**Hand-over after the visit to the brickworks**

The customer unloads kiln cars by hand and can't keep packers. They want a brick unloading gantry with a clamp gripper, a conveyor and a strapping line. We expect to sell about 20 a year at a middle price, so plain steelwork matters.

**Bricks and cars**
- Bricks are 240 x 115 x 53 mm, set on edge, 72 to a layer, about 180 kg. Each lift must take 400 kg.
- There are two car tracks, with rails 580 mm apart and track centres 1050 mm apart. Car decks are 595 mm high and carry up to eight layers. The kiln's own haulage steps the cars. We supply rails and four cars.
- They want a place within reach, beyond the tracks, to set bricks aside.

**The finished cube**
- 960 x 960 x 1265 mm, eleven layers, 1.95 t, no pallet.
- Two fork holes, 150 mm square at 480 mm centres, lie in layers two and three. The setters leave those rows out on the car.
- 19 mm PET strap: four loops one way, two the other.
- One cube every five minutes. The forklift comes about every ten minutes.

**Site**
- Floor 19 x 11 m, with 4.7 m under the roof trusses. The control cabinet stands elsewhere.
- The slab allows 14 t for the line without bricks.
- 380 V three-phase, 20 kW in all; air at 6 bar.
- Brick dust everywhere.
- An emergency stop or a power or air failure must not drop bricks.
- The operator needs a clear-walled shelter.

**Our shop**
We are steel fabricators. Flats, channels and hollow sections come in 6 m bars; we stock no rolled beams. We make no circuit boards.

The designer's answer:

**What has to move, and how far**

The kiln's haulage brings each stack under the gripper, so I need only one horizontal axis. It runs from the conveyor over both tracks. An arm robot would have to carry 400 kg of bricks plus a gripper of nearly the same mass, across more than 3 m. That is too large a machine for a middle price. A bridge on two runways does it with wheels and one motor.

I put the tracks at 1990 and 3040 mm from the conveyor's centre and a steel deck behind them. The bridge travels from -3480 to +4760 mm, which also covers the deck.

Height is harder. I grip a layer 35 mm above its base, so the pads must go down to 630 mm for the lowest layer on a car. After the last layer the jaw feet, 25 mm below the pads, must clear a cube top at 2225 mm. That is about 1.62 m of useful lift.

One pair of plain posts fails. Their guide must sit above the raised gripper, with its top at about 3.38 m, and the posts would then stand 1.62 m above it, at 5.0 m. The trusses are at 4.7 m.

So I split the stroke three ways:
- a platform rides 640 mm up a cage under the bridge;
- 90 mm tube posts slide 780 mm through the platform;
- 70 mm inner posts telescope another 730 mm.

The total is 2150 mm, and the highest point is 4.21 m. All posts are ground and chromed, and run in bronze behind wipers because of the dust.

**Holding loose bricks**

Suction on dusty, porous brick is a poor bet, and sliding jaws need guides in the dust. I use two lever jaws on 30 mm pins in self-lubricating bushes.

Two air cylinders of 125 mm bore push the upper ends apart. At 6 bar each gives 7.36 kN. With levers of 308 and 410 mm, each jaw presses 2 x 7.36 x 308/410 = 11 kN. Eighteen rubber pads a jaw, one to each row, take 614 N each. At 400 kg a pad carries 109 N, which needs a friction of 0.18. The pads give about 7 mm, so a row 6 mm short still gets some 350 N and needs 0.31. A missing row at a fork hole does no harm.

The arms are 120 x 80 x 8 mm tube in S355. Each bends with 2.27 kN m at its pivot, about 37 MPa. A crossed link keeps the jaws in step within about half a degree over their 15 degree swing.

The gripper turns 90 degrees each way on a slewing ring. Clamp and bricks have about 150 kg m². Reaching 45 deg/s in half a second asks 240 N m, and the geared servo gives 300.

**Hoist and travel**

With bricks, gripper, mast and platform I estimate 1.1 t on the rope, or 10.8 kN. The 5.5 kW servo gives 12 kN on a 250 mm drum. At 0.39 m/s the load needs 4.2 kW. The 10 mm rope breaks at 95 kN, nearly nine times the load.

If the rear girder carried all of that alone over 3.25 m, its 160 x 160 x 6 mm tube would see 50 MPa.

One 3 kW gearmotor drives two of four wheels through cross shafts. With half the weight on driven wheels and a friction of 0.15, they grip up to 0.74 m/s². I ramp at 0.6. A laser measures the bridge's place, so slip doesn't spoil it. Only the left wheels have flanges, which lets the runway gauge stray.

The runways are H beams welded from flats, 300 mm deep under the rail. A 10 kN load in the middle of the 5.31 m span gives 26 MPa and 2 mm of sag.

**Strapping a cube that has no pallet**

The strap must pass under the bricks. Turning a 1.95 t cube under one strapper needs a turntable, so I use two hanging arches at successive stations, one for each direction. Each arch carries a bought friction-weld head. Lances push strap tracks under the cube from both sides.

The cube stands on four folded bars, 150 mm wide at the top. The first arch's lances pass through windows in the bars. The second arch's lances use the 170 mm gap in the middle. The first course must therefore lie along the conveyor: each brick then rests on one bar, with its centre 35 mm inside the bar's edge.

Each arch weighs about 290 kg. Its ball screw gives 1300 N and needs some 200. The head's cylinder lifts 900 N against 465. The lances' rodless cylinders give 250 N and only slide a few kilograms.

Six stations at 2560 mm give one for building, two for strapping and three for waiting. Twelve sets of bars fit a loop of 384 links of 80 mm. Six cubes, bars and chain weigh about 12.6 t. At a rolling resistance of 0.09 they ask 11 kN, or 2000 N m at the 180 mm sprockets. The 4 kW gearmotor and roller chain give 3200. They drive the tail shaft, so the loaded run is the one that is pulled.

**Making twenty a year**

No tooling pays at this number. Frames are sawn tube, channel and flat, welded; plates are laser cut; hubs, wheels and bushes are turned. Long pieces stay under 5.1 m to suit 6 m bars.

I mill little, and mainly where a bearing needs it: the slewing ring's seats and the arch rails' seats, the latter after welding. The conveyor sprockets are laser cut from 450 HB wear plate and welded to turned hubs. The carrier bars are folded from 5 mm sheet.

Motors, cylinders, bearings, chains, heads and all electronics are bought. The motors add up to 14.8 kW and the two heads to about 4 kVA.

**Cables, erection and service**

An energy chain in a trough on the left runway feeds the bridge. Spiral cables hang down through the platform to the gripper. The model draws both runs as bare cables and doesn't have the energy chain yet. Cables end at terminal boxes on a column, the bridge, the strapping frame and the conveyor.

The strapping frame goes up first, on levelling studs, then its arches. The conveyor's three bolted sections slide in under them. Runways, rails, cars and deck follow, and the complete bridge is lowered on last. Hooks under the runway flanges are fitted after that.

For service, the wheel axles slide out by hand once their bearing collars, and the couplings of the driven pair, are loosened and the outer bearings taken off. Jack bolts and take-up screws tension the chains.

**Against the brief**

- 400 kg lift: open for even rows, not yet met for short ones. Grip on both is to be tested in brick dust. A friction clamp should hold twice its load: an even row then needs 2 x 0.18 = 0.36, and a short row 2 x 0.31 = 0.62, which is too much to count on. So the pads must give more than 7 mm; how much, and how far they then sag, has to be worked out.
- Both tracks and the set-aside deck: within reach, but only one track at a time. Stacks on the two tracks stand 90 mm apart, too close for a jaw, so the haulage must keep the other track clear beside the gripper.
- Rails and four cars: sizes met, with rails 580 mm and tracks 1050 mm apart and decks at 595 mm. The wheelsets' rating for 2.9 t of bricks a car is to be confirmed with their maker.
- Cube, fork holes and 4 + 2 straps: met, at 4 x 240 = 960 mm, 18 x 53 = 954 mm plus 6 mm of joints, and 11 x 115 = 1265 mm, with holes of three rows by two layers, 159 x 230 mm, if the first course and the one over the fork holes are turned. On the car, the layers with gaps must lie on top of a stack, or the bricks above would drop in.
- Five minutes a cube: one single and five double lifts of about 35 s, plus a 13 s index, come to 3.7 minutes before creep near the end positions and the haulage's steps between stacks. To be tested.
- Forklift every ten minutes: met, if each visit clears the two cubes made since the last; three can wait, 15 minutes' output.
- Floor: 16.4 x 9.9 m without the fence, with the open jaws turning at both ends of the travel. Whether the fence fits into the 1.1 m left across the line is to be checked. Height: met, 4.21 m under trusses at 4.7 m.
- 14 t: about 12 t estimated without the fence, to be weighed with it.
- 380 V, 20 kW, 6 bar: met, as the conveyor and the strapping heads never run together. Either way about 14.8 kW runs at most, which leaves 5.2 kW for losses and controls.
- No dropped bricks: not yet met. A spring brake holds the hoist with 50 N m x 50 / 0.125 m = 20 kN against 10.8 kN, and pilot check valves hold the clamp shut. A leaking cylinder would still lose grip slowly, so the holding time is to be tested. Both clamp cylinders need spring-applied rod locks that each hold more than 7.36 kN without air; these add length, so the lugs' places have to be worked out. The model that follows still lacks these locks, the softer pads, the energy chain, the fence, the guards at the car tracks and the light curtain, and must not be released without them.
- Shelter: met. Square panes would leave 1.63 m of headroom, and the operator would have to sit, so they are 2.15 m high, with a 2 m doorway. They are glued to five 50 mm tubes, one in each corner and one at the doorway's free edge. A push of 500 N at mid-height bends that one about 2.5 mm.
- Dust: posts and rolling bearings have wipers or seals, but the chains, the jaws' bushes and the platform's guide bars lie open. To be tested.
- Price: not costed; parts and shop hours have to be added up before release.

Some tight places stay open. The empty, shut jaws pass the cage's guide bars by 9 mm. The open jaws clear a finished cube by 37 mm. How much of this the play in posts, platform and slew takes up has to be worked out. The gripper can turn only below the cage, so for the upper layers it must turn before it rises. Wheel grip is thinner than an even share of the weight suggests: the hoist sits at the undriven end, and the hanging load eases the driven wheels as the bridge starts toward the cars. They may slip there at 0.6 m/s², so their least load has to be worked out and the ramp lowered to suit it, then tested. The conveyor may index only with lances and heads withdrawn, the first arch parked and the clamp clear. It must also stand still while forks are in a cube, and nobody may walk under the bridge: that takes a fence with interlocked gates, a light curtain beside the waiting cubes, and guards at the car tracks that let a car through but no person. Their courses, the way to the shelter's doorway, and how far the curtain must stand from the cubes for the time the line takes to stop, have to be worked out.

design.py (build123d, millimetres) builds the pieces and their assembly, and ends with product, the parts list, where each made piece names the folder of its shop programs. Part 1 of 5:

FILE: design.py
"""Brick unloading gantry with a lever clamp, an indexing chain conveyor and two strapping arches."""

import math
from collections import defaultdict, namedtuple
from contextlib import contextmanager
from itertools import product as combinations

from build123d import *


Section = namedtuple("Section", "kind w h wall", defaults=(0, 0))  # bar stock: rect, box, round, tube, channel, angle
Plate = namedtuple("Plate", "l w t")
RIGHT, LEFT, BACK, FRONT, UP, DOWN = (1, 0, 0), (-1, 0, 0), (0, 1, 0), (0, -1, 0), (0, 0, 1), (0, 0, -1)
SIDES = (-1, 1)

# Fasteners, by thread size; all on moving bodies and chains, and the rope terminal, go in with thread lock
PITCH = {5: 0.8, 6: 1, 8: 1.25, 10: 1.5, 12: 1.75, 16: 2, 20: 2.5}
CORE = {5: 4.2, 6: 5, 8: 6.8, 10: 8.5, 12: 10.2, 16: 14, 20: 17.5}
CLEAR = {5: 5.5, 6: 6.6, 8: 9, 10: 11, 12: 14, 16: 18, 20: 22}
HEX_HEAD = {10: (16, 6.4), 12: (18, 7.5), 16: (24, 10), 20: (30, 12.5)}
CAP_HEAD, SUNK_HEAD = {5: 8.5, 6: 10, 8: 13, 10: 16, 12: 18}, {8: 17.9}
NUT_H, WASHER = {10: 8.4, 16: 14.8, 20: 18}, {16: (30, 17, 3)}
LEAD_IN = 1  # chamfer on turned ends and bores
PRESS, SLIP = 0.05, 0.06  # on a diameter
FOOT_T = 20

# Bricks
CUBE, LAYER, LAYERS, ROWS = 960, 115, 11, 18  # a layer is 18 rows of four bricks on edge
CUBE_H = LAYERS * LAYER
FORK_HOLE, FORK_PITCH, FORK_Z = 150, 480, 250
STRAP_W, STRAP_T = 19, 1.5
STRAPS_X, STRAPS_Y = (-65, 65), [k * CUBE / ROWS for k in (-8, -2, 2, 8)]  # on joints between the rows
BASE_LAYERS, LOW_LAYERS, HIGH_LAYERS, STACK_PITCH = 3, 6, 8, 1000
FLOOR_CUBE, DECK_CUBES, REAR_STACKS_X = (-20, -1650), ((50, 4400), (-2700, 4090)), -1480

RUNWAY_X, RUNWAY_Y0, RUNWAY_HALF = 1625, -4240, 4880
COLUMNS_Y, COLUMN_L = (-4160, 1150, 5330), 3200
FLANGE, COLUMN_WEB, RUNWAY_WEB, RAIL = Section("rect", 150, 10), Section("rect", 310, 8), Section("rect", 8, 280), Section("rect", 40, 40)
COLUMN_FOOT, COLUMN_CAP = Plate(330, 150, FOOT_T), Plate(330, 150, 20)
COLUMN_ANCHORS, CAP_BOLTS = (200, 88), (90, 88)
RUNWAY_Z = FOOT_T + COLUMN_L + COLUMN_CAP.t
RAIL_TOP = RUNWAY_Z + 2 * FLANGE.h + RUNWAY_WEB.h + RAIL.h
HALVES_Y = (RUNWAY_Y0 + RUNWAY_HALF / 2, RUNWAY_Y0 + RUNWAY_HALF * 1.5)
END_STOP, END_STOP_L, LIMIT_FLAG, LIMIT_FLAG_L = Section("rect", 80, 40), 120, Section("angle", 45, 60, 5), 1300
TRAY, FRONT_TRAY_Y, REAR_TRAY_Y, TRAY_Z = Section("angle", 70, 30, 3), (-2650, 900), (1200, 5480), 3380
TROUGH, TROUGH_Y, TROUGH_Z, LOOP_R = Section("angle", 100, 40, 4), (1100, 5500), RUNWAY_Z + FLANGE.h, 130  # for the energy chain

# Bridge
GIRDER, GIRDER_Y, GIRDER_Z, CROSS_BEAM_X = Section("box", 160, 160, 6), 300, 3700, 600
TRUCK_SIDE, TRUCK_TOP = Plate(1240, 170, 12), Section("rect", 160, 10)
TRUCK_END = Plate(TRUCK_TOP.w - 2 * TRUCK_SIDE.t, TRUCK_SIDE.w, 12)
GIRDER_L, GIRDER_GAP = 2 * RUNWAY_X - TRUCK_TOP.w, 2 * GIRDER_Y - GIRDER.w
GIRDER_TOP, GIRDER_UNDER, GIRDER_FACE = GIRDER_Z + GIRDER.h / 2, GIRDER_Z - GIRDER.h / 2, GIRDER_Y + GIRDER.w / 2
TRUCK_Z = GIRDER_TOP - TRUCK_TOP.h - TRUCK_SIDE.w / 2
WHEEL_D, WHEEL_Y, WHEEL_BORE, AXLE_D, AXLE_HOLE = 160, 475, 40, 35, 56
AXLE_Z = RAIL_TOP + WHEEL_D / 2
WHEEL = ((70, 29), (190, 15), (WHEEL_D, RAIL.w + 4), (190, 15), (70, 29))  # turned pieces: (diameter, length) from z = 0
PLAIN_WHEEL = (WHEEL[0], (WHEEL_D, sum(length for _, length in WHEEL[1:4])), WHEEL[0])  # the left rail alone guides, so the gauge may stray by 10
TREAD = (WHEEL[0][1], WHEEL[0][1] + PLAIN_WHEEL[1][1])  # hardened with the flanges
AXLE_SEAT, JOURNAL_L, DRIVEN_L, CENTRE_HOLE = 163, 45, 165, 4
IDLER_AXLE = ((AXLE_D, JOURNAL_L), (WHEEL_BORE - SLIP / 2, AXLE_SEAT), (AXLE_D, JOURNAL_L))  # it slides in by hand, and the bearings' collars clamp it
DRIVE_AXLE = (*IDLER_AXLE[:2], (AXLE_D, DRIVEN_L))
WHEEL_SPACER, SPACER_BORE = ((47, (AXLE_SEAT - sum(length for _, length in WHEEL)) / 2),), WHEEL_BORE + 0.1
Key = namedtuple("Key", "w h l seat")  # DIN 6885 A; seat: its depth in the shaft
WHEEL_KEY, PINION_KEY = Key(12, 8, 70, 5), Key(8, 7, 40, 4)
AXLE_UNIT, AXLE_UNIT_BOLTS = Plate(161, 90, 15), (130, 0)  # UCFL207
ShaftEnd = namedtuple("ShaftEnd", "thread depth washer_d washer_t")  # DIN 332 D centre thread, DIN 440 washer
SMALL_END, END_GAP = ShaftEnd(10, 25, 34, 3), 1
DRIVE_SHAFT, DRIVE_SHAFT_L, DRIVE_SHAFT_X = Section("round", 50), 1120, 780
COUPLING_D, COUPLING_L, COUPLINGS_X = 72, 190, (110, 1450)
MOTOR_PAD, MOTOR_PAD_BOLTS, MOTOR_PAD_UP = Plate(230, 200, 20), (190, 160), 10
BUFFER_D, BUFFER_L, BUFFER_Z = 100, 100, 3655
HOOK, HOOK_L, HOOK_Y, HOOK_Z, HOOK_BOLTS_Z = Section("angle", 65, 190, 15), 60, 588, 3507, (3625, 3675)
HOOK_PACKER = Plate(HOOK_L, 90, 10)
TOW_ARM, TOW_ARM_L, TOW_ARM_X = Section("rect", 50, 8), 160, -1465
BRIDGE_END = TRUCK_SIDE.l / 2 + BUFFER_L
TRAVEL = (RUNWAY_Y0 + END_STOP.h + BRIDGE_END, RUNWAY_Y0 + 2 * RUNWAY_HALF - END_STOP.h - BRIDGE_END)

# Cage under the bridge
CAGE_TUBE, CAGE_TIE, CAGE_BRACE = Section("box", 80, 60, 6), Section("box", 60, 80, 4), Section("box", 60, 60, 4)
CAGE_X, CAGE_Y, CAGE_POST_L, CAGE_TIES_Z = 590, 265, 1090, (2640, 2950, 3260)  # the posts pass between the cheeks of the turned clamp
CAGE_TIE_L, CAGE_INSIDE = 2 * CAGE_Y - CAGE_TUBE.h, CAGE_X - CAGE_TIE.w / 2
BRACE_ANGLE, BRACE_L = 30, 640
PLATFORM_Z, JOISTS_X, PLATFORM, ROPE_HOLE = 2620, (-380, -125, 125, 380), Plate(1100, 240, 12), 110
PLATFORM_TOP, CAGE_UNDER = PLATFORM_Z + CAGE_TIE.h / 2 + PLATFORM.t, GIRDER_UNDER - CAGE_POST_L
# For a cube's upper layers the platform rides up the cage on guide bars; it comes down on cushioned ledges
GUIDE_BAR, GUIDE_BAR_SCREWS, STILE, STILE_L, STILE_X = Section("rect", 20, 30), (6, 200), Section("rect", 30, 80), 320, 505
GUIDE_BAR_X = CAGE_X - (CAGE_TUBE.w + GUIDE_BAR.w) / 2
SHOE, SHOE_L, SHOE_Z, SHOE_OUT, SHOE_BOLTS, SHOE_PLAY = Section("rect", 80, 40), 60, 2535, 13, (0, 52), 0.15
SHOE_SLOT = (GUIDE_BAR.h + 2 * SHOE_PLAY, STILE_X + SHOE_OUT + SHOE_L / 2 - GUIDE_BAR_X + GUIDE_BAR.w / 2 + SHOE_PLAY)  # width, depth
LANDING_TIE, LANDING, LANDING_SCREWS, LANDING_CUSHION = CAGE_TIE._replace(wall=6), Section("rect", 30, 30), (3, 70), Plate(200, 26, 15)
LANDING_Z = PLATFORM_TOP - PLATFORM.t - LANDING_CUSHION.t - LANDING.h / 2
HOIST_FLAG, HOIST_FLAG_L, TOP_BUFFER = Section("rect", 8, 50), 120, (30, 25)

# Mast
POST_X, POST, POST_L, POST_Z = 245, Section("tube", 90, 0, 5), 940, 2275
POST_END_T, VENT_D, VENT_R = 20, 6, 34
CROSSBAR_Z = POST_Z + POST_L + POST_END_T
POST_BORE = POST.w - 2 * POST.wall
SLEEVE, SLEEVE_BORE, NIPPLE_Z, WIPER_H = ((125, 102), (140, 53), (125, 15)), 105, 112, 7
DOWEL, DOWEL_OUT, DOWEL_Z = (8, 20), 6, SLEEVE[0][1] - PLATFORM.t / 2
GUIDE_BUSH, GUIDE_BORE = ((SLEEVE_BORE + 0.1, 45),), POST.w + 0.2  # pressing in and the post's chrome leave 0.08
GUIDE_CAP, GUIDE_BOLTS = Plate(230, 220, 12), (150, 170)
CROSSBAR, CROSSBAR_NOTCH, CROSSBAR_CUSHION_T = Plate(610, 120, 16), (120, 90), 25
INNER_POST, INNER_POST_L = Section("round", 70), 950
GLAND, GLAND_BORE, GLAND_WIPER_D, GLAND_SCREW_Z = ((88, 15), (POST_BORE - SLIP, 60)), INNER_POST.w + 0.12, 80, 30
GLAND_RECESS = (GLAND_WIPER_D, WIPER_H + 3)
SLIDER, SLIDER_RECESS = ((POST_BORE - 0.1, 30),), (INNER_POST.w + 0.1, 5)  # the recess centres the slider on the inner post
LIFT_PLATE, LIFT_Z = Plate(680, 300, 20), 2200
LIFT_TOP = LIFT_Z + LIFT_PLATE.t
SOCKET, SOCKET_BORE, SOCKET_CUSHION_T, ROPE_BOSS = ((120, 25),), INNER_POST.w + 0.5, 15, ((70, 50),)
HOIST, LIFT_CLEAR = (-950, 1200), -30  # rope paid out; at the top the open jaws clear a finished cube by 37
MAST_RISE = PLATFORM_TOP - SLEEVE[0][1] - LIFT_TOP - SOCKET[0][1] - SOCKET_CUSHION_T
MAST_DROP = CROSSBAR_Z - CROSSBAR_CUSHION_T - (PLATFORM_TOP + SLEEVE[1][1] + SLEEVE[2][1])

# Rope hoist behind the rear girder; the compacted rope breaks at 95 kN and bends over 25 diameters
ROPE_D, DRUM_R, ROPE_WRAPS = 10, 125, 4
Groove = namedtuple("Groove", "floor root lead start turns relief")
DRUM, ROPE_GROOVE = ((290, 10), (2 * DRUM_R - 4, 106), (290, 10)), Groove(4.2, 2 * DRUM_R - ROPE_D, 11, 19, 8, 20)
DRUM_X, DRUM_Y, DRUM_Z, DRUM_BUSH_Z = -ROPE_GROOVE.start - (ROPE_WRAPS + 1.25) * ROPE_GROOVE.lead, 600, 3475, 42
HOIST_PLATE, HOIST_PLATE_X, HOIST_PILOT, HOIST_BOLTS = Plate(530, 2 * (GIRDER_UNDER - DRUM_Z), 25), 65, 180, (177, 177)
ROPE_CLAMP_R, ROPE_CLAMP_SCREWS, ROPE_OUT = 90, (44, 0), (0, 0, DRUM_Z)
SHEAVE_D, SHEAVE_W, ROPE_KEEPER, ROPE_KEEPER_R = 270, 36, Section("round", 12), 142.5
DRUM_GUARD_L, DRUM_GUARD_R, DRUM_GUARDS = 143, 154, (45, -45, -135)

# Neck
NECK, NECK_FLANGE_T, MOTOR_DISC_T, NECK_HOLES = Section("tube", 273, 0, 8), 19.5, 12, ((100, 2110), (40, 1990))
RING_D, RING_RACE, RING_H, RING_STEP, RING_Z = 360, 270, 45, 8, 1860
RING_SEAT, RING_COUNTERBORE, NECK_FLANGE_D, NECK_FLANGE_BORE = 4, 13, RING_D + 20, 250  # a milled seat centres each ring
OUTER_CIRCLE, INNER_CIRCLE, RING_BOLTS = 325, 230, 8
MODULE, RING_TEETH, PINION_TEETH, BACKLASH, PINION_BORE = 3, 60, 20, 0.2, 25
PINION = ((MODULE * (PINION_TEETH + 2), 45),)
PINION_X, PINION_Z = MODULE * (RING_TEETH - PINION_TEETH) / 2, RING_Z + 2
DISC_Z = RING_Z + RING_STEP + RING_H
NECK_Z = DISC_Z + MOTOR_DISC_T + NECK_FLANGE_T
SLEW_PILOT, SLEW_SCREWS, HOSE_HOLE, HOSE_X = 80, (80, 80), 50, -75
TOOLING_HOLE, DECK_TOOLING = 6, (400, 160)  # for holding on the mill
SLEW, SLEW_STOP_R, SLEW_STOP_L, EAR_ANGLE = (-90, 90), 215, 60, 105

# Clamp
CLAMP_DECK, CLAMP_TUBE, CHEEK_X = Plate(660, 490, 20), Section("box", 100, 100, 6), 320
CLAMP_DECK_Z = RING_Z + RING_SEAT - CLAMP_DECK.t
DECK_HOLE, BEARER_Y, END_TUBE_Y, END_TUBE_Z = 160, 190, 440, 1730
PIVOT_Y, PIVOT_Z, PIVOT_D, ARM_X = 560, 1750, 30, 400
CHEEK, SIDE_BAR = Plate(2 * PIVOT_Y + 90, 80, 16), Plate(2 * PIVOT_Y + 80, 80, 16)
STAY, STAY_L, STAY_Y = Section("box", 50, 50, 4), 128, 350
ARM, ARM_FOOT_Z, KNEE_Z, ARM_CRANK, UPPER_ARM_L = Section("box", 120, 80, 8), 1315, 1830, 22, 340  # 36 MPa at each grip
ARM_CAP, RUNG, RUNGS_AT, RUNG_IN = Plate(ARM.w, ARM.h, 5), Section("box", 70, 30, 4), (165, 305), 20  # the rungs pass the cage's guide bars with the jaws shut empty
JAW_BEAM, JAW_BEAM_Z = Section("box", ARM.h, 100, 5), 1390
JAW_PLATE, PAD, PAD_Z = Section("rect", 10, 90), (40, 30), 1340  # a pad to each row of bricks
PIVOT_BOSS, PIVOT_BUSH_D, PIVOT_BUSH_L = ((47.8, STAY_L - 2),), 36, 30
PIVOT_PIN = ((42, 8), (PIVOT_D - SLIP, CHEEK.t + STAY_L + SIDE_BAR.t))
KEEPER_D, KEEPER_T = 45, 4
LUG, LUG_GAP, EYE_W, PIN_D, LINK_BUSH_D = Plate(45, 56, 12), 26, 25, 20, 24
FORK, FORK_GAP, FORK_EYE_W = Plate(45, 70, 12), 38, 37  # for the spherical eyes of an ISO 15552 cylinder of bore 125
FORK_PIN = (PIVOT_PIN[0], (PIVOT_D - SLIP, FORK_GAP + 2 * FORK.t))
CYLINDER_AT, LINK_AT, LINK_DROP = 280, 85, 115  # along the upper arm from the knee; under the pivot
CLAMP_STROKE = 200
BARREL_D, BARREL_L, CYLINDER_SHUT, PISTON_ROD_D = 133, 160 + CLAMP_STROKE, 400 + CLAMP_STROKE, 32  # ISO 15552; shut: from eye to eye
LINK, JAW_OPEN = Section("rect", 40, EYE_W), 15

# Conveyor
STATION, STATIONS, CARRY_Z = 2560, 6, 960
HEAD_X, TAIL_X, SHAFT_Z, CONVEYOR_Y = 1040, -13760, 640, 600  # cubes are built at the head end, and the tail shaft pulls them
SIDE_BEAM, BEAM_L, BEAM_X0, BEAM_UNDER = Section("channel", 450, 50, 6), 4760, -13570, 400
BEAMS_X, BEAM_Z = [BEAM_X0 + BEAM_L * (k + 0.5) for k in range(3)], BEAM_UNDER + SIDE_BEAM.w / 2
SPLICE, SPLICE_BOLTS, SPLICE_Z = Plate(440, 190, 12), (140, 140), 555  # three welded sections are bolted together on site
INSIDE = 2 * (CONVEYOR_Y - SIDE_BEAM.wall)
LEG, LEG_FOOT, LEG_ANCHORS, LEG_TIE, LEG_TIE_Z = Section("box", 90, 60, 4), Plate(200, 150, FOOT_T), (150, 0), Section("box", 60, 60, 4), 130
LEG_Y = CONVEYOR_Y - LEG.h / 2
END_FRAMES_X, END_FRAME_L, LEGS_X = (-13855, 1010), 600, (-11680, -9660, -7640, -5450, -3270, -1090)
CROSS_MEMBER, CROSS_MEMBERS_X, TRACK, LEDGE = Section("box", 80, 80, 4), range(-2200, 2201, 1100), Section("box", 60, 60, 5), Section("angle", 90, 25, 5)
END_PLATE_Z, TAIL_PLATE, TAIL_END_X, HEAD_PLATE, HEAD_END_X, HEAD_ROUND = 360, Plate(730, 550, 25), -14240, Plate(700, 540, 16), 1355, 220
TAKE_UP_SLOT, TAIL_CAP, TAIL_POST, TAIL_POST_BOLTS, TAKE_UP_L = (580, 152), Section("rect", 60, 10), Section("rect", 60, 40), 340, 500
TAKE_UP_NOSE, TAKE_UP_HOLE, TAKE_UP_WINDOW, TAKE_UP_NUT = 137, 41, ((-116, -84), 70), Plate(44, 68, 25)  # UCT214
SHAFT, HEAD_SHAFT_L, TAIL_SHAFT_L = Section("round", 70), 1390, 1310
HEAD_UNIT, HEAD_UNIT_BOLTS, HEAD_SLOT, HEAD_SLOT_X = Plate(193, 193, 20), (152, 152), 320, 1120  # UCF214
HEAD_TRAVEL, JACK_LUG, JACK_OUT, JACK_L = (-10, 70), Plate(40, 60, 25), 15, 140  # jack bolts tension the conveyor chains
Chain = namedtuple("Chain", "pitch roller inside w h")
CHAIN, DRIVE_CHAIN = Chain(80, 50, 28, 54, 35), Chain(38.1, 25.4, 25.4, 53, 33)  # ISO 1977 M80 with plain rollers; ISO 606 24B-1
CHAIN_Y, CHAIN_TEETH, CHAIN_R, LINK_T, CHAIN_GUIDE = 510, 14, 180, 5, Section("rect", 8, 60)
SPROCKET_T, SPROCKET_TIP, TOOTH_SLOPE = 20, 203, 0.65
CHAIN_DRIFT, DRIVE_DRIFT = ((chain.inside - SPROCKET_T) / 2 - 0.2 for chain in (CHAIN, DRIVE_CHAIN))  # the chains track to one side of their play
HUB, HUB_BORE, LOCKING_BUSH_L = ((150, SPROCKET_T), (165, 35)), 110, 50
CARRIER, CARRIER_L, CARRIER_R, CARRIERS_X = Section("channel", 100, 105, 5), 1000, 6, (-320, -160, 160, 320)
CARRIER_TOP = Plate(CUBE + 8, 150, CARRIER.wall)
SLIT_W, WINDOW_W, WINDOW_Z = 28, 56, (45, 86)  # for strap and lance
CARRIER_UP, ATTACHMENT, ATTACHMENT_IN = CARRY_Z - CARRIER.h - SHAFT_Z, Plate(50, 56, 15), 48
# The loop of 384 links holds twelve sets of four carriers, evenly spaced
BARS_X = {run: [x + shift - k * STATION for k in range(STATIONS) for x in CARRIERS_X] for run, shift in ((1, 0), (-1, CHAIN.pitch))}
TRACK_TOP = SHAFT_Z + CHAIN_R - CHAIN.roller / 2
# Gearmotor and roller chain between the strands
BED, BED_Z, GEARMOTOR_H, GEARMOTOR_BOLTS, GEARMOTOR_X, GEARMOTOR_Y = Section("channel", 400, 60, 16), 495, 180, (260, 240), TAIL_X + 1032, -170
GEARMOTOR_PAD = Plate(335, 310, 25)
GEARMOTOR_Z = BED_Z + BED.wall + GEARMOTOR_PAD.t + GEARMOTOR_H
DRIVE_CHAIN_Y, SMALL_TEETH, LARGE_TEETH = -350, 17, 30
SMALL_R, LARGE_R = (DRIVE_CHAIN.pitch / 2 / math.sin(math.pi / teeth) for teeth in (SMALL_TEETH, LARGE_TEETH))

# Strapping frame
FRAME_TUBE, FRAME_X, FRAME_Y, BAYS_X = Section("box", 100, 100, 4), (-6170, -2150), (-1360, 960), (-4775, -3545)
FRAME_POST, FRAME_TOP_Z, FRAME_BEAMS_Z, INNER_BEAM_Y = FRAME_TUBE._replace(wall=6), 3225, (625, 3070), 280
SOLE, JACK_STUDS, JACK_STUD_L, FRAME_FOOT_Z = Plate(230, 230, FOOT_T), (170, 170), 150, 80
SOLE_ANCHORS = (170, 70)
FRAME_CAP, FRAME_CAP_BOLTS = Plate(180, 180, 16), (140, 140)
FRAME_UNDER = FRAME_TOP_Z - FRAME_TUBE.h / 2
FRAME_POST_L = FRAME_UNDER - 2 * FRAME_CAP.t - FRAME_FOOT_Z - SOLE.t
FRAME_MID = (sum(FRAME_X) / 2, sum(FRAME_Y) / 2)
PACKER, PACKER_L = Section("box", 80, 80, 4), FRAME_UNDER - FRAME_BEAMS_Z[1] - FRAME_TUBE.h / 2
DUCT, DUCT_L, DUCT_Y, DUCT_Z, DUCT_STRAP, SIDE_DUCT_Y = Section("box", 70, 50, 2), 1550, 530, 2915, Section("rect", 60, 8), -120
DUCT_STRAP_L = FRAME_UNDER - DUCT_Z - DUCT.h / 2

# Rail frames and arches: u runs across an arch, v along its travel
ARCH_A, ARCH_B, TIES_A, TIES_B = (-STATION, -675), (-4425, 0), (525, 825), (545, 945)
WAY, WAY_U, WAY_V, WAY_TOP = Section("box", 60, 100, 5), 260, (-200, 1570), 3085
WAY_TIE = WAY._replace(wall=8)
WAY_L, WAY_MID, END_TIES_V = WAY_V[1] - WAY_V[0], sum(WAY_V) / 2, (WAY_V[0] + WAY.w / 2, WAY_V[1] - WAY.w / 2)
HANGER, HANGER_FOOT, HANGER_NECK, HANGER_PITCH, HANGER_TIE, HANGER_TIE_AT = Plate(220, 235, 25), (90, 170), 80, 400, Section("tube", 48, 0, 3), (80, 3280)
HANGER_BOLTS = (HANGER_PITCH, 2 * INNER_BEAM_Y - sum(HANGER_FOOT))
RAIL_SEAT, SEAT_FLOOR = Section("rect", 40, 15), 11  # milled with its shoulder on the welded rail frame
GUIDE_RAIL, GUIDE_SCREWS, GUIDE_COUNTERBORE, GUIDE_Z = Plate(1720, 23, 22), (15, 120), 9, WAY_TOP + SEAT_FLOOR  # size 25 profile rail
BLOCK, BLOCK_SCREWS, BLOCKS_V = Plate(84, 48, 40), (35, 35), (-125, 125)
SADDLE, SADDLE_U, CARRIAGE, CARRIAGE_U, CARRIAGE_BOLTS = Plate(110, 420, 18), 280, Plate(250, 265 + SEAT_FLOOR, 20), 315, 160
AXIS_W, AXIS_FEET, AXIS_SCREWS, DRIVE_PLATE = 80, (106, 0), (50, 80), Plate(120, 250, 20)
ARCH_TRAVEL, ARCH_U, TOWER_U, TOWER_Z, ARCH_TOP = 1280, 1120, 700, 1040, 2860
ARCH_BEAM, TOWER_BACK, TOWER_LEG, LACING = Section("box", 60, 100, 4), Section("channel", 250, 100, 6), Section("box", 40, 40, 3), Section("rect", 8, 30)
ARCH_W, TOWER_L = TOWER_BACK.w + 20, ARCH_TOP - ARCH_BEAM.h - TOWER_Z
TOWER_GAP = ARCH_U - TOWER_LEG.w - TOWER_U - TOWER_BACK.h
LACINGS, LACING_LAP, TOWER_RUNGS_Z = ((1370, 1), (1870, -1), (2540, 1)), 30, (1060, 1950)  # height, and whether it rises outward
CHUTE, CHUTE_U, CHUTE_V, CHUTE_Z, CHUTE_GAP = Section("channel", 50, 50, 3), 655, -160, (990, 2300), 180
CHUTE_TAB, CHUTE_TAB_L, CHUTE_TABS_Z, CHUTE_CORNER = Section("rect", 60, 10), 150, (1130, 2150), Plate(140, 90, 3)
HOUSING, HOUSING_L, HOUSING_U = Section("channel", 100, 90, 5), 810, 1070
LANCE, LANCE_L, LANCE_TIP, LANCE_Z, LANCE_STROKE = Section("channel", 35, 25, 3), 830, 607, 910, 605
LANCE_BLOCK, LANCE_BLOCK_L, LANCE_BLOCK_U, LANCE_SCREWS = Section("rect", 20, 65), 120, 1375, (90, 0)
RODLESS, RODLESS_SCREWS, RODLESS_HOLE, YOKE = Plate(HOUSING_L, 60, 40), (770, 0), 7, Plate(150, 60, 16.9)
HEAD_BRACKET, HEAD_BRACKET_Z, HEAD_CYLINDER, HEAD_CYLINDER_SCREWS = Plate(160, 70, 12), 2805, Plate(148, 64, 150), (120, 28)
HEAD_CYLINDER_V = -(ARCH_W + HEAD_BRACKET.w) / 2
HEAD_STROKE, HEAD_TOP, HEAD_SCREWS, STRAPPING_HEAD, HEAD_NOSE = 100, 2635, (190, 0), Plate(520, 200, 230), 135
HEAD_TO_CUBE = HEAD_TOP - STRAPPING_HEAD.t - HEAD_NOSE - CARRY_Z - CUBE_H - 2 * STRAP_T
LINER_W, LINER_BACK, LINER_LIP, LINER_R, LINER_HOLE, LINER_SCREWS_Z = 28, 8, 9, 100, 6.2, (1150, 1600, 2050)
STRAP_WAY, FLARE, LANCE_TRACK_R, LANCE_TRACK_SCREWS = (STRAP_W + 1, 4), 3, 60, (60, 280, 500)  # the screws from the lance's tip
LINER_U, LINER_TOP, LINER_FLOOR = CHUTE_U - CHUTE.wall - LINER_BACK, CHUTE_Z[1] - CHUTE.wall - LINER_BACK, LANCE_Z + LANCE.wall + LINER_BACK
LANCE_TRACK_L = LINER_U + LANCE_STROKE - LANCE_TIP
# Rollers lead the strap along the arch and down into the head
ROLLER, ROLLER_R, ROLLER_LANE, ROLLER_STUD = ((20, 4), (96, 3), (80, 22), (96, 3)), 40, 18, 22
ROLLER_TAB, ROLLER_TAB_HOLE, FEED_U, FEED_Z, ENTRY_TILT = Plate(130, 40, 7), 100, 150, 2740, 20

# Kiln car, rails, deck, strap boom and room
FLOOR_RAIL, FLOOR_RAIL_L, FLOOR_RAIL_END, FLOOR_RAILS_Y = Section("rect", 40, 50), 5090, 2035, (1700, 2280, 2750, 3330)  # flat bar
CAR_TOP, CAR_BEAM, DECK_Z = Plate(2 * STACK_PITCH - 10, 1000, 5), Section("channel", 250, 70, 6), 595
GAUGE, CAR_Y, REAR_CAR_Y = FLOOR_RAILS_Y[1] - FLOOR_RAILS_Y[0], sum(FLOOR_RAILS_Y[:2]) / 2, sum(FLOOR_RAILS_Y[2:]) / 2
# Each car bears two stacks. The kiln's own haulage steps them under the gantry on the control's call, one track at a time
CARS = [(first - (2 * k + 0.5) * STACK_PITCH, y) for first, y in ((0, CAR_Y), (REAR_STACKS_X, REAR_CAR_Y)) for k in range(2)]
CAR_UNDER = DECK_Z - CAR_TOP.t - CAR_BEAM.w
CAR_WHEEL_D, WHEELBASE, AXLE_BOX_BOLTS = 300, 1100, (120, 930)
DECK_PLATE, DECK_X, DECK_Y, DECK_BEAM, DECK_JOISTS = Plate(2050, 1500, 6), (-3825, -1775, 275), 4350, Section("box", 60, 100, 4), (-995, -330, 330, 995)
DECK_LEG, DECK_UNDER = Section("box", 60, 60, 4), DECK_Z - DECK_PLATE.t - DECK_BEAM.h
DECK_LEGS = [(DECK_X[k] + DECK_JOISTS[j], y) for k, j in ((0, 1), (0, 3), (1, 1), (1, 3), (2, 2)) for y in (3900, 4800)]
BOOM_X, BOOM_Y, BOOM_Z, BOOM_COLUMN, BOOM_FLANGE = -4030, 4000, 2500, Section("tube", 219, 0, 5), Plate(260, 260, 10)
BOOM_BOX, BOOM_BOX_L, ELBOW_Y, BOOM_ARM, BOOM_ARM_L = Section("box", 180, 180, 5), 400, 2950, Section("box", 50, 50, 3), 1050
BOOM_NOSE, BOOM_NOSE_L, NOSE_Y, DROP_L, DROP_Y, STRAP_EYE, STRAP_EYE_L = Section("box", 100, 60, 3), 520, 2610, 440, 2400, Section("box", 120, 120, 4), 160
BOOM_STAY, BOOM_STAYS_U, STAY_FOOT = Section("tube", 42, 0, 3), (170, 410), Plate(70, 70, 8)
BOOM_UNDER, BOOM_TOP = BOOM_Z - BOOM_BOX.h / 2, BOOM_Z + BOOM_BOX.h / 2
EYE_Z = BOOM_TOP - DROP_L - STRAP_EYE.h / 2
COILS, COIL_D, COIL_CORE, COIL_Z, COIL_BOLTS = [(BOOM_X + side * 140, 4750) for side in SIDES], 600, 406, 340, (160, 360)
DANCER_Y, DANCERS_Z, BOOM_ROLLER_Y = -400, (100, 600), BOOM_BOX_L / 2 - 25
EYE_BELL, BELL_BORE, BELL_R, BELL_L, BELL_SCREW_Z = ((111.5, 70),), 40, 70, 58, 15
ROOM, ROOM_H, ROOM_AT, PANE_T, ROOM_FLOOR_T, DOORWAY, ROOM_POST = 1640, 2150, (-3320, -2930), 10, 3, (600, 2000), Section("box", 50, 50, 3)

# Terminal boxes and sensors
TERMINAL_BOX, BOX_SCREWS, SENSOR, SENSOR_SCREWS = Plate(200, 130, 80), (224, 0), Plate(70, 30, 36), (54, 0)
BOX_WALL, BOX_BOSS_H, BOX_BOSS_PITCH, BOX_ROW, LID_SCREWS, BOARD = 3, 15, 150, 27, (182, 112), Plate(164, 44, 1.6)
COLUMN_BOX_Z, AIR_UNIT_Z, STOP_Z, BRIDGE_BOX_X, FRAME_BOX_Z, CONVEYOR_BOX_X, CONVEYOR_INLET_X = 1400, 1000, 1200, -1150, 1450, -13050, -12750
PHOTOCELLS_X, CELL_POST, CELL_POST_L = [-CUBE / 2 - k * STATION for k in (1, STATIONS - 1)], Section("rect", 80, 30), 100  # at a cube's leading edge
TRAVEL_SWITCH_Y, TRAVEL_SWITCH_Z, SWITCH_PAD = 100, 3615, Plate(80, 60, 10)
RANGE_Z, TARGET, TARGET_L = 3720, Section("rect", 60, 20), 215
EARTH_X, EARTH_LUG_T, BEAM_HOLE, GRIP_HOLES = 140, 1.5, 25, ((9, 10), (-9, 12))
DUMP_VALVE = Plate(38, 90, 90)
INLET, VALVES, VALVE_SCREWS, ARCH_VALVES_Z, GLANDS = Plate(38, 120, 60), Plate(200, 100, 45), (224, 0), 2400, (-60, -20, 20, 60)


# ---------------------------------------------------------------- Places and features


def pose(at, x, z):
    return Location(Plane(at, x_dir=x, z_dir=z))


def aim(at, z):
    """Points a piece's own z axis."""
    return pose(at, BACK if abs(z[0]) > 0.5 else RIGHT, z)


def along_y(x, y, z):
    return pose((x, y, z), BACK, UP)


def upright(x, y, z):
    return pose((x, y, z), UP, BACK)


def grid(pitch, z=0, centre=(0, 0)):
    """The corners of a rectangle, or two points where one pitch is 0."""
    xs, ys = ([c - p / 2, c + p / 2] if p else [c] for p, c in zip(pitch, centre))
    return [(x, y, z) for x in xs for y in ys]


def row(count, pitch, y=0, z=0):
    return [((k - (count - 1) / 2) * pitch, y, z) for k in range(count)]


def circle_of(d, z=0):
    turns = [(k + 0.5) * math.tau / RING_BOLTS for k in range(RING_BOLTS)]
    return [(d / 2 * math.cos(a), d / 2 * math.sin(a), z) for a in turns]


def on(places, points, z=UP):
    """Places at the same points of several copies."""
    return [place * aim(point, z) for place in places for point in points]


def twins(*places):
    """Each place, and the same half a turn round."""
    return [Rot(0, 0, turn) * place for turn in (0, 180) for place in places]


def length_of(steps):
    return sum(length for _, length in steps)


def section_sketch(s):
    with BuildSketch(Plane.YZ) as sketch:
        if s.kind in ("round", "tube"):
            Circle(s.w / 2)
            if s.wall:
                Circle(s.w / 2 - s.wall, mode=Mode.SUBTRACT)
        elif s.kind == "box":
            RectangleRounded(s.w, s.h, 2 * s.wall)
            RectangleRounded(s.w - 2 * s.wall, s.h - 2 * s.wall, s.wall, mode=Mode.SUBTRACT)
        elif s.kind == "channel":
            Rectangle(s.w, s.h, align=(Align.CENTER, Align.MIN))
            with Locations((0, s.wall)):
                Rectangle(s.w - 2 * s.wall, s.h, align=(Align.CENTER, Align.MIN), mode=Mode.SUBTRACT)
        elif s.kind == "angle":
            Rectangle(s.w, s.h, align=Align.MIN)
            with Locations((s.wall, s.wall)):
                Rectangle(s.w, s.h, align=Align.MIN, mode=Mode.SUBTRACT)
        else:
            Rectangle(s.w, s.h)
    return sketch.sketch


def stock(section, length, bevels=(0, 0)):
    """A length of bar along x, about the origin; bevels lean its two cuts about y."""
    extrude(section_sketch(section), amount=length / 2 + 2 * section.h * any(bevels), both=True)
    if any(bevels):
        for end, bevel in zip(SIDES, bevels):
            split(bisect_by=Plane((end * length / 2, 0, 0), z_dir=(end, 0, -end * math.tan(math.radians(bevel)))), keep=Keep.BOTTOM)


def slab(plate, corner=0, z=0, centre=(0, 0)):
    with BuildSketch(Plane.XY.offset(z)) as sketch, Locations(centre):
        if corner:
            RectangleRounded(plate.l, plate.w, corner)
        else:
            Rectangle(plate.l, plate.w)
    extrude(sketch.sketch, amount=plate.t)


def oval(plate, z=0, centre=(0, 0), mode=Mode.ADD):
    with BuildSketch(Plane.XY.offset(z)) as sketch, Locations(centre):
        SlotOverall(plate.l, plate.w)
    extrude(sketch.sketch, amount=plate.t, mode=mode)


def block(xs, ys, zs, mode=Mode.ADD):
    with Locations((sum(xs) / 2, sum(ys) / 2, sum(zs) / 2)):
        Box(*(abs(b - a) for a, b in (xs, ys, zs)), mode=mode)


def span(width, centre=0):
    return centre - width / 2, centre + width / 2


def boss(d, length, points=((0, 0, 0),), along=UP, mode=Mode.ADD):
    with Locations(*[aim(point, along) for point in points]):
        Cylinder(d / 2, length, align=(Align.CENTER, Align.CENTER, Align.MIN), mode=mode)


def drill(d, depth, points=((0, 0, 0),), along=UP):
    boss(d, depth, points, along, Mode.SUBTRACT)


def blind_thread(d, depth, points, along):
    """A thread, and its core hole three pitches deeper."""
    drill(d, depth, points, along)
    drill(CORE[d], depth + 3 * PITCH[d], points, along)


def sunk_holes(d, depth, points, along):
    drill(CLEAR[d], depth, points, along)
    with Locations(*[aim(point, along) for point in points]):
        Cone(SUNK_HEAD[d] / 2, 0, SUNK_HEAD[d] / 2, align=(Align.CENTER, Align.CENTER, Align.MIN), mode=Mode.SUBTRACT)


def contour(steps, lead_in=LEAD_IN):
    """The outside of a turned piece as (radius, z), with a lead-in on each outer corner."""
    points, z = [], 0
    radii = [0, *(d / 2 for d, _ in steps), 0]
    for before, r, after, (_, length) in zip(radii, radii[1:], radii[2:], steps):
        points += [(r - lead_in, z), (r, z + lead_in)] if r > before else [(r, z)]
        z += length
        points += [(r, z - lead_in), (r - lead_in, z)] if r > after else [(r, z)]
    return points


def spindle(steps, bore=0):
    r, top = bore / 2, length_of(steps)
    inside = [(r + LEAD_IN, top), (r, top - LEAD_IN), (r, LEAD_IN), (r + LEAD_IN, 0)] if bore else [(0, top), (0, 0)]
    with BuildSketch(Plane.XZ) as sketch:
        Polygon(*contour(steps), *inside, align=None)
    revolve(sketch.sketch, Axis.Z)


def keyway_top(key, bore):
    return bore / 2 + key.h - key.seat + 0.3


def keyway(key, bore, length):
    block((0, keyway_top(key, bore)), span(key.w), (0, length), Mode.SUBTRACT)


def key_place(key, d, z):
    return pose((d / 2 - key.seat, 0, z), UP, RIGHT)


def key_seat(key, d, z):
    with BuildSketch(Plane(key_place(key, d, z))) as sketch:
        SlotOverall(key.l, key.w)
    extrude(sketch.sketch, amount=key.h, mode=Mode.SUBTRACT)


def gear_sketch(teeth, root, tip, thinning):
    """Involute teeth of 20 degrees between two radii."""
    pitch = MODULE * teeth / 2
    base = pitch * math.cos(math.radians(20))

    def involute(r):
        angle = math.acos(min(base / r, 1))
        return math.tan(angle) - angle

    def point(r, side):
        angle = side * (math.pi / 2 / teeth - thinning / 2 / pitch + involute(pitch) - involute(r))
        return r * math.cos(angle), r * math.sin(angle)

    start = max(root, base)
    radii = [start + (tip - start) * share for share in (0, 0.1, 0.3, 0.6, 1)]
    with BuildSketch() as tooth:
        with BuildLine():
            for side in SIDES:
                Spline(*[point(r, side) for r in radii])
            ThreePointArc(point(tip, -1), point(tip, 0), point(tip, 1))
            Polyline(point(start, -1), point(root - 1, -1), point(root - 1, 1), point(start, 1))
        make_face()
    with BuildSketch() as sketch:
        Circle(root)
        with PolarLocations(0, teeth):
            add(tooth.sketch)
    return sketch.sketch


def sprocket_sketch(chain, teeth, pitch_r, tip_r):
    """Roller seats with straight flanks; one tooth points along +y."""
    seat, rise = chain.roller / 2 + chain.pitch / 80, tip_r - pitch_r
    with BuildSketch() as gap, Locations((pitch_r, 0)):
        Circle(seat)
        Polygon((0, -seat), (rise, -seat - rise * TOOTH_SLOPE), (rise, seat + rise * TOOTH_SLOPE), (0, seat), align=None)
    with BuildSketch() as sketch:
        Circle(tip_r)
        with PolarLocations(0, teeth, start_angle=90 + 180 / teeth):
            add(gap.sketch, mode=Mode.SUBTRACT)
    return sketch.sketch


def chain_sketch(chain, r0, r1, centres):
    """The side of a closed chain round two wheels, the second on +x."""
    lean = (r0 - r1) / centres
    rise = math.sqrt(1 - lean**2)
    with BuildSketch() as sketch:
        for grow, mode in ((chain.h / 2, Mode.ADD), (-chain.h / 2, Mode.SUBTRACT)):
            a, b = r0 + grow, r1 + grow
            with BuildLine():
                top = Line((a * lean, a * rise), (centres + b * lean, b * rise))
                bottom = Line((centres + b * lean, -b * rise), (a * lean, -a * rise))
                ThreePointArc(top @ 1, (centres + b, 0), bottom @ 0)
                ThreePointArc(bottom @ 1, (-a, 0), top @ 0)
            make_face(mode=mode)
    return sketch.sketch


def sawn(section, length, bevels=(0, 0)):
    with BuildPart() as bar:
        stock(section, length, bevels)
    return bar.part


def turned(steps, bore=0):
    with BuildPart() as piece:
        spindle(steps, bore)
    return piece.part


def bolt_plate(plate, d, pitch, corner=0):
    with BuildPart() as piece:
        slab(plate, corner)
        drill(d, plate.t, grid(pitch))
    return piece.part


def ring(d, bore, length):
    with BuildPart() as piece:
        boss(d, length)
        drill(bore, length)
    return piece.part


def arm_place(x, s, out=0):
    """On the front jaw's upper arm, s from the knee and out toward the clamp's middle."""
    return pose((x, -PIVOT_Y, KNEE_Z), UP, BACK) * Rot(0, -ARM_CRANK, 0) * Pos(s, 0, out)


LUG_OUT = ARM.h / 2 + LUG.l
CYLINDER_PIN = arm_place(0, CYLINDER_AT, LUG_OUT).position
ROD_TRAVEL = [round(-2 * CYLINDER_PIN.Y) - CYLINDER_SHUT - out for out in (CLAMP_STROKE, 0)]
LINK_PINS = (arm_place(ARM_X, LINK_AT, LUG_OUT).position, Vector(ARM_X, PIVOT_Y - LUG_OUT, PIVOT_Z - LINK_DROP))
LINK_L = (LINK_PINS[1] - LINK_PINS[0]).length
DRIVE_CENTRES = Vector(TAIL_X - GEARMOTOR_X, 0, SHAFT_Z - GEARMOTOR_Z)


# ---------------------------------------------------------------- Columns and runways


def make_column_foot():
    return bolt_plate(COLUMN_FOOT, CLEAR[16], COLUMN_ANCHORS)


def make_column_web():
    """Every web is tapped for a terminal box, the air unit, and a stop button or the supply inlet."""
    with BuildPart() as web:
        stock(COLUMN_WEB, COLUMN_L)
        for z, (pitch, _) in ((COLUMN_BOX_Z, BOX_SCREWS), (AIR_UNIT_Z, BOX_SCREWS), (STOP_Z, SENSOR_SCREWS)):
            drill(6, COLUMN_WEB.h, grid((0, pitch), -COLUMN_WEB.h / 2, (z - FOOT_T - COLUMN_L / 2, 0)))
        drill(6, COLUMN_WEB.h, [(COLUMN_BOX_Z - FOOT_T - COLUMN_L / 2, EARTH_X, -COLUMN_WEB.h / 2)])
    return web.part


def make_column_flange():
    return sawn(FLANGE, COLUMN_L)


def make_column_cap():
    return bolt_plate(COLUMN_CAP, 16, CAP_BOLTS)


def lower_flange(middle):
    with BuildPart() as flange:
        stock(FLANGE, RUNWAY_HALF)
        for y in COLUMNS_Y:
            if abs(y - middle) < RUNWAY_HALF / 2:
                drill(CLEAR[16], FLANGE.h, grid(CAP_BOLTS[::-1], -FLANGE.h / 2, (y - middle, 0)))
    return flange.part


def make_front_runway_flange():
    return lower_flange(HALVES_Y[0])


def make_rear_runway_flange():
    return lower_flange(HALVES_Y[1])


def make_runway_web():
    return sawn(RUNWAY_WEB, RUNWAY_HALF)


def make_top_runway_flange():
    return sawn(FLANGE, RUNWAY_HALF)


def make_runway_rail():
    return sawn(RAIL, RUNWAY_HALF)


def make_end_stop():
    return sawn(END_STOP, END_STOP_L)


def make_limit_flag():
    """Over it the bridge may only creep; from 1 m/s it needs 980 to stop."""
    return sawn(LIMIT_FLAG, LIMIT_FLAG_L)


def make_range_target():
    return sawn(TARGET, TARGET_L)


def make_front_cable_tray():
    return sawn(TRAY, FRONT_TRAY_Y[1] - FRONT_TRAY_Y[0])


def make_rear_cable_tray():
    return sawn(TRAY, REAR_TRAY_Y[1] - REAR_TRAY_Y[0])


def make_chain_trough():
    return sawn(TROUGH, TROUGH_Y[1] - TROUGH_Y[0])


# ---------------------------------------------------------------- Bridge and travel drive


def girder_stock(side):
    stock(GIRDER, GIRDER_L)
    drill(8, GIRDER.wall, grid((2 * STILE_X, 0), -GIRDER.h / 2, (0, side * (CAGE_Y - GIRDER_Y))))


def make_front_girder():
    with BuildPart() as girder:
        girder_stock(-1)
    return girder.part


def make_rear_girder():
    with BuildPart() as girder:
        girder_stock(1)
        drill(6, GIRDER.wall, [*grid(BOX_SCREWS, 0, (BRIDGE_BOX_X, GIRDER.w / 2)), (BRIDGE_BOX_X + EARTH_X, GIRDER.w / 2, 0)], FRONT)
    return girder.part


def make_cross_beam():
    return sawn(GIRDER, GIRDER_GAP)


def make_truck_side():
    with BuildPart() as side:
        slab(TRUCK_SIDE)
        for end in SIDES:
            centre = (end * WHEEL_Y, AXLE_Z - TRUCK_Z)
            drill(AXLE_HOLE, TRUCK_SIDE.t, [(*centre, 0)])
            drill(12, TRUCK_SIDE.t, grid(AXLE_UNIT_BOLTS, 0, centre))
            for z in (TRAVEL_SWITCH_Z, RANGE_Z):
                drill(6, TRUCK_SIDE.t, grid(SENSOR_SCREWS, 0, (end * TRAVEL_SWITCH_Y, z - TRUCK_Z)))
            drill(12, TRUCK_SIDE.t, [(end * HOOK_Y, z - TRUCK_Z, 0) for z in HOOK_BOLTS_Z])
    return side.part


def make_truck_top():
    return sawn(TRUCK_TOP, TRUCK_SIDE.l)


def make_truck_end():
    with BuildPart() as end:
        slab(TRUCK_END)
        drill(12, TRUCK_END.t, [(0, BUFFER_Z - TRUCK_Z, 0)])
    return end.part


def make_rail_hook():
    """Reaches under the runway's top flange, so that a crash can't tip the bridge."""
    with BuildPart() as hook:
        stock(HOOK, HOOK_L)
        drill(CLEAR[12], HOOK.wall, [(0, 0, z - HOOK_Z) for z in HOOK_BOLTS_Z], BACK)
    return hook.part


def make_hook_packer():
    return bolt_plate(HOOK_PACKER, CLEAR[12], (0, HOOK_BOLTS_Z[1] - HOOK_BOLTS_Z[0]))


def make_motor_pad():
    return bolt_plate(MOTOR_PAD, 12, MOTOR_PAD_BOLTS, 10)


def make_tow_arm():
    return sawn(TOW_ARM, TOW_ARM_L)


def keyed_wheel(steps):
    with BuildPart() as wheel:
        spindle(steps, WHEEL_BORE)
        keyway(WHEEL_KEY, WHEEL_BORE, length_of(steps))
    return wheel.part


def make_travel_wheel():
    return keyed_wheel(WHEEL)


def make_plain_travel_wheel():
    return keyed_wheel(PLAIN_WHEEL)


def make_wheel_spacer():
    return turned(WHEEL_SPACER, SPACER_BORE)


def axle(steps):
    with BuildPart() as piece:
        spindle(steps)
        with Locations((0, 0, length_of(steps) - CENTRE_HOLE / 2)):
            Cone(0, CENTRE_HOLE * math.tan(math.radians(30)), CENTRE_HOLE, mode=Mode.SUBTRACT)
        key_seat(WHEEL_KEY, WHEEL_BORE, JOURNAL_L + AXLE_SEAT / 2)
    return piece.part


def make_drive_axle():
    return axle(DRIVE_AXLE)


def make_idler_axle():
    return axle(IDLER_AXLE)


def make_drive_shaft():
    return sawn(DRIVE_SHAFT, DRIVE_SHAFT_L)


def make_axle_bearing_housing():
    with BuildPart() as housing:
        with BuildSketch():
            Ellipse(AXLE_UNIT.l / 2, AXLE_UNIT.w / 2)
        extrude(amount=AXLE_UNIT.t)
        boss(84, 34)
        drill(48.1, 34)
        drill(CLEAR[12], AXLE_UNIT.t, grid(AXLE_UNIT_BOLTS))
    return housing.part


def make_axle_bearing_insert():
    return ring(48, AXLE_D, 43)


def make_shaft_coupling():
    with BuildPart() as coupling:
        spindle(((COUPLING_D, 80), (COUPLING_D - 12, COUPLING_L - 160), (COUPLING_D, 80)))
        drill(AXLE_D, 75)
        drill(DRIVE_SHAFT.w, 80, [(0, 0, COUPLING_L)], DOWN)
    return coupling.part


def make_travel_gearmotor():
    """About its output, which lies along x; the motor stands upright."""
    foot = WHEEL_Y - GIRDER_FACE - MOTOR_PAD.t
    with BuildPart() as case:
        slab(Plate(150, 150, 235), 30, -105)
        block(span(MOTOR_PAD.l - 10), (foot - 15, foot), span(MOTOR_PAD.w - 10, MOTOR_PAD_UP))
        boss(110, 170, [(-85, 0, 0)], RIGHT)
        for d, z, length in ((165, 130, 16), (132, 146, 150), (156, 290, 95)):
            boss(d, length, [(0, 0, z)])
        fillet(case.edges().sort_by(Axis.Z)[-1], 25)
        with Locations((0, 0, 218)), PolarLocations(70, 20):
            Box(14, 5, 144)
        block(span(90), (60, 112), (160, 255))
        drill(AXLE_D + 0.2, 170, [(-85, 0, 0)], RIGHT)
        drill(CLEAR[12], 15, [(x, foot, z + MOTOR_PAD_UP) for x, z, _ in grid(MOTOR_PAD_BOLTS)], FRONT)
    return case.part


def make_travel_gearmotor_output():
    return sawn(Section("round", AXLE_D), 2 * (COUPLINGS_X[0] + 70))


def stud_buffer(d, length, thread, stud_l):
    with BuildPart() as buffer:
        boss(d, length)
        fillet(buffer.edges().sort_by(Axis.Z)[-1], d / 20)
        boss(thread, stud_l, along=DOWN)
    return buffer.part


def make_buffer():
    return stud_buffer(BUFFER_D, BUFFER_L, 12, TRUCK_END.t)


# ---------------------------------------------------------------- Cage, mast and hoist


def make_cage_post():
    with BuildPart() as post:
        stock(CAGE_TUBE, CAGE_POST_L)
        drill(8, CAGE_TUBE.wall, row(*GUIDE_BAR_SCREWS, -CAGE_TUBE.w / 2), BACK)
    return post.part


def make_cage_rail():
    return sawn(CAGE_TIE, 2 * STILE_X - STILE.w)


def screwed_bar(section, length, screws):
    with BuildPart() as bar:
        stock(section, length)
        sunk_holes(8, section.w, row(*screws, -section.w / 2), BACK)
    return bar.part


def make_guide_bar():
    """Bright bar, shimmed true on the welded cage and greased."""
    return screwed_bar(GUIDE_BAR, CAGE_POST_L, GUIDE_BAR_SCREWS)


def make_landing_ledge():
    return screwed_bar(LANDING, LANDING_CUSHION.l, LANDING_SCREWS)


def make_landing_cushion():
    return panel(LANDING_CUSHION)


def make_top_buffer():
    return stud_buffer(*TOP_BUFFER, 8, 10)


def make_hoist_flag():
    """It passes its switch 110 before the top, and from there the hoist may only creep."""
    return sawn(HOIST_FLAG, HOIST_FLAG_L)


def make_platform_stile():
    with BuildPart() as stile:
        stock(STILE, STILE_L)
        for end in SIDES:
            blind_thread(10, 18, [(end * STILE_L / 2, 0, z) for z in span(SHOE_BOLTS[1])], (-end, 0, 0))
    return stile.part


def make_guide_shoe():
    """Its wide holes let it be set to the bar."""
    with BuildPart() as shoe:
        stock(SHOE, SHOE_L)
        block((SHOE_L / 2 - SHOE_SLOT[1], SHOE_L / 2), span(SHOE_SLOT[0]), span(SHOE.h), Mode.SUBTRACT)
        drill(CLEAR[10] + 1, SHOE.h, grid(SHOE_BOLTS, -SHOE.h / 2, (-SHOE_OUT, 0)))
    return shoe.part


def make_cage_tie():
    return sawn(CAGE_TIE, CAGE_TIE_L)


def make_landing_tie():
    with BuildPart() as tie:
        stock(LANDING_TIE, CAGE_TIE_L)
        drill(8, LANDING_TIE.wall, row(*LANDING_SCREWS, -LANDING_TIE.w / 2, LANDING_Z - CAGE_TIES_Z[0]), BACK)
    return tie.part


def make_cage_brace():
    return sawn(CAGE_BRACE, BRACE_L, (90 - BRACE_ANGLE, -BRACE_ANGLE))

def make_platform_plate():
    with BuildPart() as plate:
        slab(PLATFORM, 10)
        drill(ROPE_HOLE, PLATFORM.t)
        for side in SIDES:
            drill(SLEEVE[0][0] + 1, PLATFORM.t, [(side * POST_X, 0, 0)])
            block(span(DOWEL[0] + 0.4, side * POST_X), (-SLEEVE[0][0] / 2 - DOWEL_OUT - 1, 0), (0, PLATFORM.t), Mode.SUBTRACT)
            drill(12, PLATFORM.t, grid(GUIDE_BOLTS, 0, (side * POST_X, 0)))
    return plate.part


def make_guide_sleeve():
    """The room between its bushes is filled with grease; a dowel keeps the nipple to the rear."""
    with BuildPart() as sleeve:
        spindle(SLEEVE, SLEEVE_BORE)
        drill(6, SLEEVE[1][0] / 2, [(0, 0, NIPPLE_Z)], BACK)
        drill(DOWEL[0], SLEEVE[0][0] / 2, [(0, 0, DOWEL_Z)], FRONT)
    return sleeve.part


def make_grease_nipple():
    with BuildPart() as nipple:
        hexagon(7, 3)
        boss(6.5, 10)
        boss(6, 6, along=DOWN)
    return nipple.part


def make_wiper(d, rod):
    return ring(d + 0.1, rod + 0.1, WIPER_H)


def make_guide_bush():
    return turned(GUIDE_BUSH, GUIDE_BORE)


def make_guide_cap():
    with BuildPart() as cap:
        slab(GUIDE_CAP, 40)
        drill(SLEEVE[2][0] + 1, GUIDE_CAP.t)
        drill(CLEAR[12], GUIDE_CAP.t, grid(GUIDE_BOLTS))
    return cap.part


def make_mast_post():
    """Cylinder tube, ground inside for the slider and outside for the guide bushes."""
    with BuildPart() as post:
        stock(POST, POST_L)
        drill(8, POST.w, [(GLAND_SCREW_Z - POST_L / 2, 0, -POST.w / 2)])
    return post.part


def make_mast_post_end():
    """The post breathes, and is oiled, through the vent."""
    with BuildPart() as end:
        boss(POST.w - POST.wall, POST_END_T)
        drill(16, POST_END_T)
        drill(VENT_D, POST_END_T, [(0, VENT_R, 0)])
    return end.part


def make_mast_crossbar():
    """Its notch passes the rope and the sheave."""
    with BuildPart() as bar:
        oval(CROSSBAR)
        with BuildSketch(), Locations((0, CROSSBAR.w / 2)):
            RectangleRounded(CROSSBAR_NOTCH[0], 2 * CROSSBAR_NOTCH[1], 25)
        extrude(amount=CROSSBAR.t, mode=Mode.SUBTRACT)
        drill(CLEAR[16], CROSSBAR.t, grid((2 * POST_X, 0)))
        drill(VENT_D, CROSSBAR.t, grid((2 * POST_X, 0), 0, (0, VENT_R)))
    return bar.part


def make_crossbar_cushion():
    return ring(CROSSBAR.w, POST.w + 4, CROSSBAR_CUSHION_T)


def make_socket_cushion():
    return ring(SOCKET[0][0], INNER_POST.w + 2, SOCKET_CUSHION_T)


def make_post_gland():
    """The post's two set screws end flush with it, and stand 3 deep in the cross hole."""
    with BuildPart() as gland:
        spindle(GLAND, GLAND_BORE)
        drill(*GLAND_RECESS)
        drill(8.2, POST.w, [(0, -POST.w / 2, GLAND[0][1] + GLAND_SCREW_Z)], BACK)
        chamfer(gland.edges().group_by(Axis.Z)[0].sort_by(SortBy.RADIUS)[0], LEAD_IN)
    return gland.part


def make_inner_post():
    with BuildPart() as post:
        stock(INNER_POST, INNER_POST_L)
        for end in SIDES:
            blind_thread(16, 30, [(end * INNER_POST_L / 2, 0, 0)], (-end, 0, 0))
    return post.part


def make_post_slider():
    with BuildPart() as slider:
        spindle(SLIDER, CLEAR[16])
        drill(*SLIDER_RECESS)
        chamfer(slider.edges().group_by(Axis.Z)[0].sort_by(SortBy.RADIUS)[0], LEAD_IN)
        drill(VENT_D, length_of(SLIDER), [(0, VENT_R, 0)])
    return slider.part


def make_lifting_plate():
    with BuildPart() as plate:
        oval(LIFT_PLATE)
        drill(CLEAR[16], LIFT_PLATE.t, grid((2 * POST_X, 0)))
        drill(HOSE_HOLE, LIFT_PLATE.t, [(HOSE_X, 0, 0)])
    return plate.part


def make_post_socket():
    return turned(SOCKET, SOCKET_BORE)


def make_rope_boss():
    with BuildPart() as piece:
        spindle(ROPE_BOSS)
        drill(20, length_of(ROPE_BOSS))
    return piece.part


def make_rope_terminal():
    with BuildPart() as terminal:
        hexagon(30, 14)
        boss(22, 90)
        boss(20, 40, along=DOWN)
    return terminal.part


def make_hoist_plate():
    """About the drum's axis."""
    with BuildPart() as plate:
        slab(HOIST_PLATE, 10, centre=(GIRDER_GAP / 2 + HOIST_PLATE.l / 2 - DRUM_Y, 0))
        drill(HOIST_PILOT + 0.5, HOIST_PLATE.t)
        drill(CLEAR[16], HOIST_PLATE.t, grid(HOIST_BOLTS))
    return plate.part


def make_sheave_cheek():
    """About the sheave's pin; its corner fits the rear girder. A keeper where the rope runs on, and one where it runs off, hold a slack rope in the groove."""
    face, under = GIRDER_GAP / 2 - DRUM_R, GIRDER_UNDER - DRUM_Z
    top, rim = under + GIRDER.h - 10, SHEAVE_D / 2 + 15
    with BuildPart() as cheek:
        with BuildSketch():
            Polygon((-rim, -45), (45, -45), (face + GIRDER.w / 2, under), (face, under), (face, top), (face - 50, top), (-rim, 70), align=None)
        extrude(amount=FORK.t)
        drill(PIVOT_D, FORK.t)
    return cheek.part


def make_rope_keeper():
    return sawn(ROPE_KEEPER, FORK_GAP)


def make_drum_guard():
    return sawn(ROPE_KEEPER, DRUM_GUARD_L)


def make_rope_sheave():
    with BuildPart() as sheave:
        Cylinder(SHEAVE_D / 2, SHEAVE_W)
        with BuildSketch(Plane.XZ), Locations((DRUM_R + ROPE_D, 0)):
            SlotCenterToCenter(2 * ROPE_D, ROPE_D + 0.6)
        revolve(axis=Axis.Z, mode=Mode.SUBTRACT)
        Hole(40.1 / 2)
    return sheave.part


def make_sheave_sleeve():
    with BuildPart() as sleeve:
        Cylinder(40 / 2, FORK_EYE_W)
        Hole(PIVOT_D / 2)
    return sleeve.part
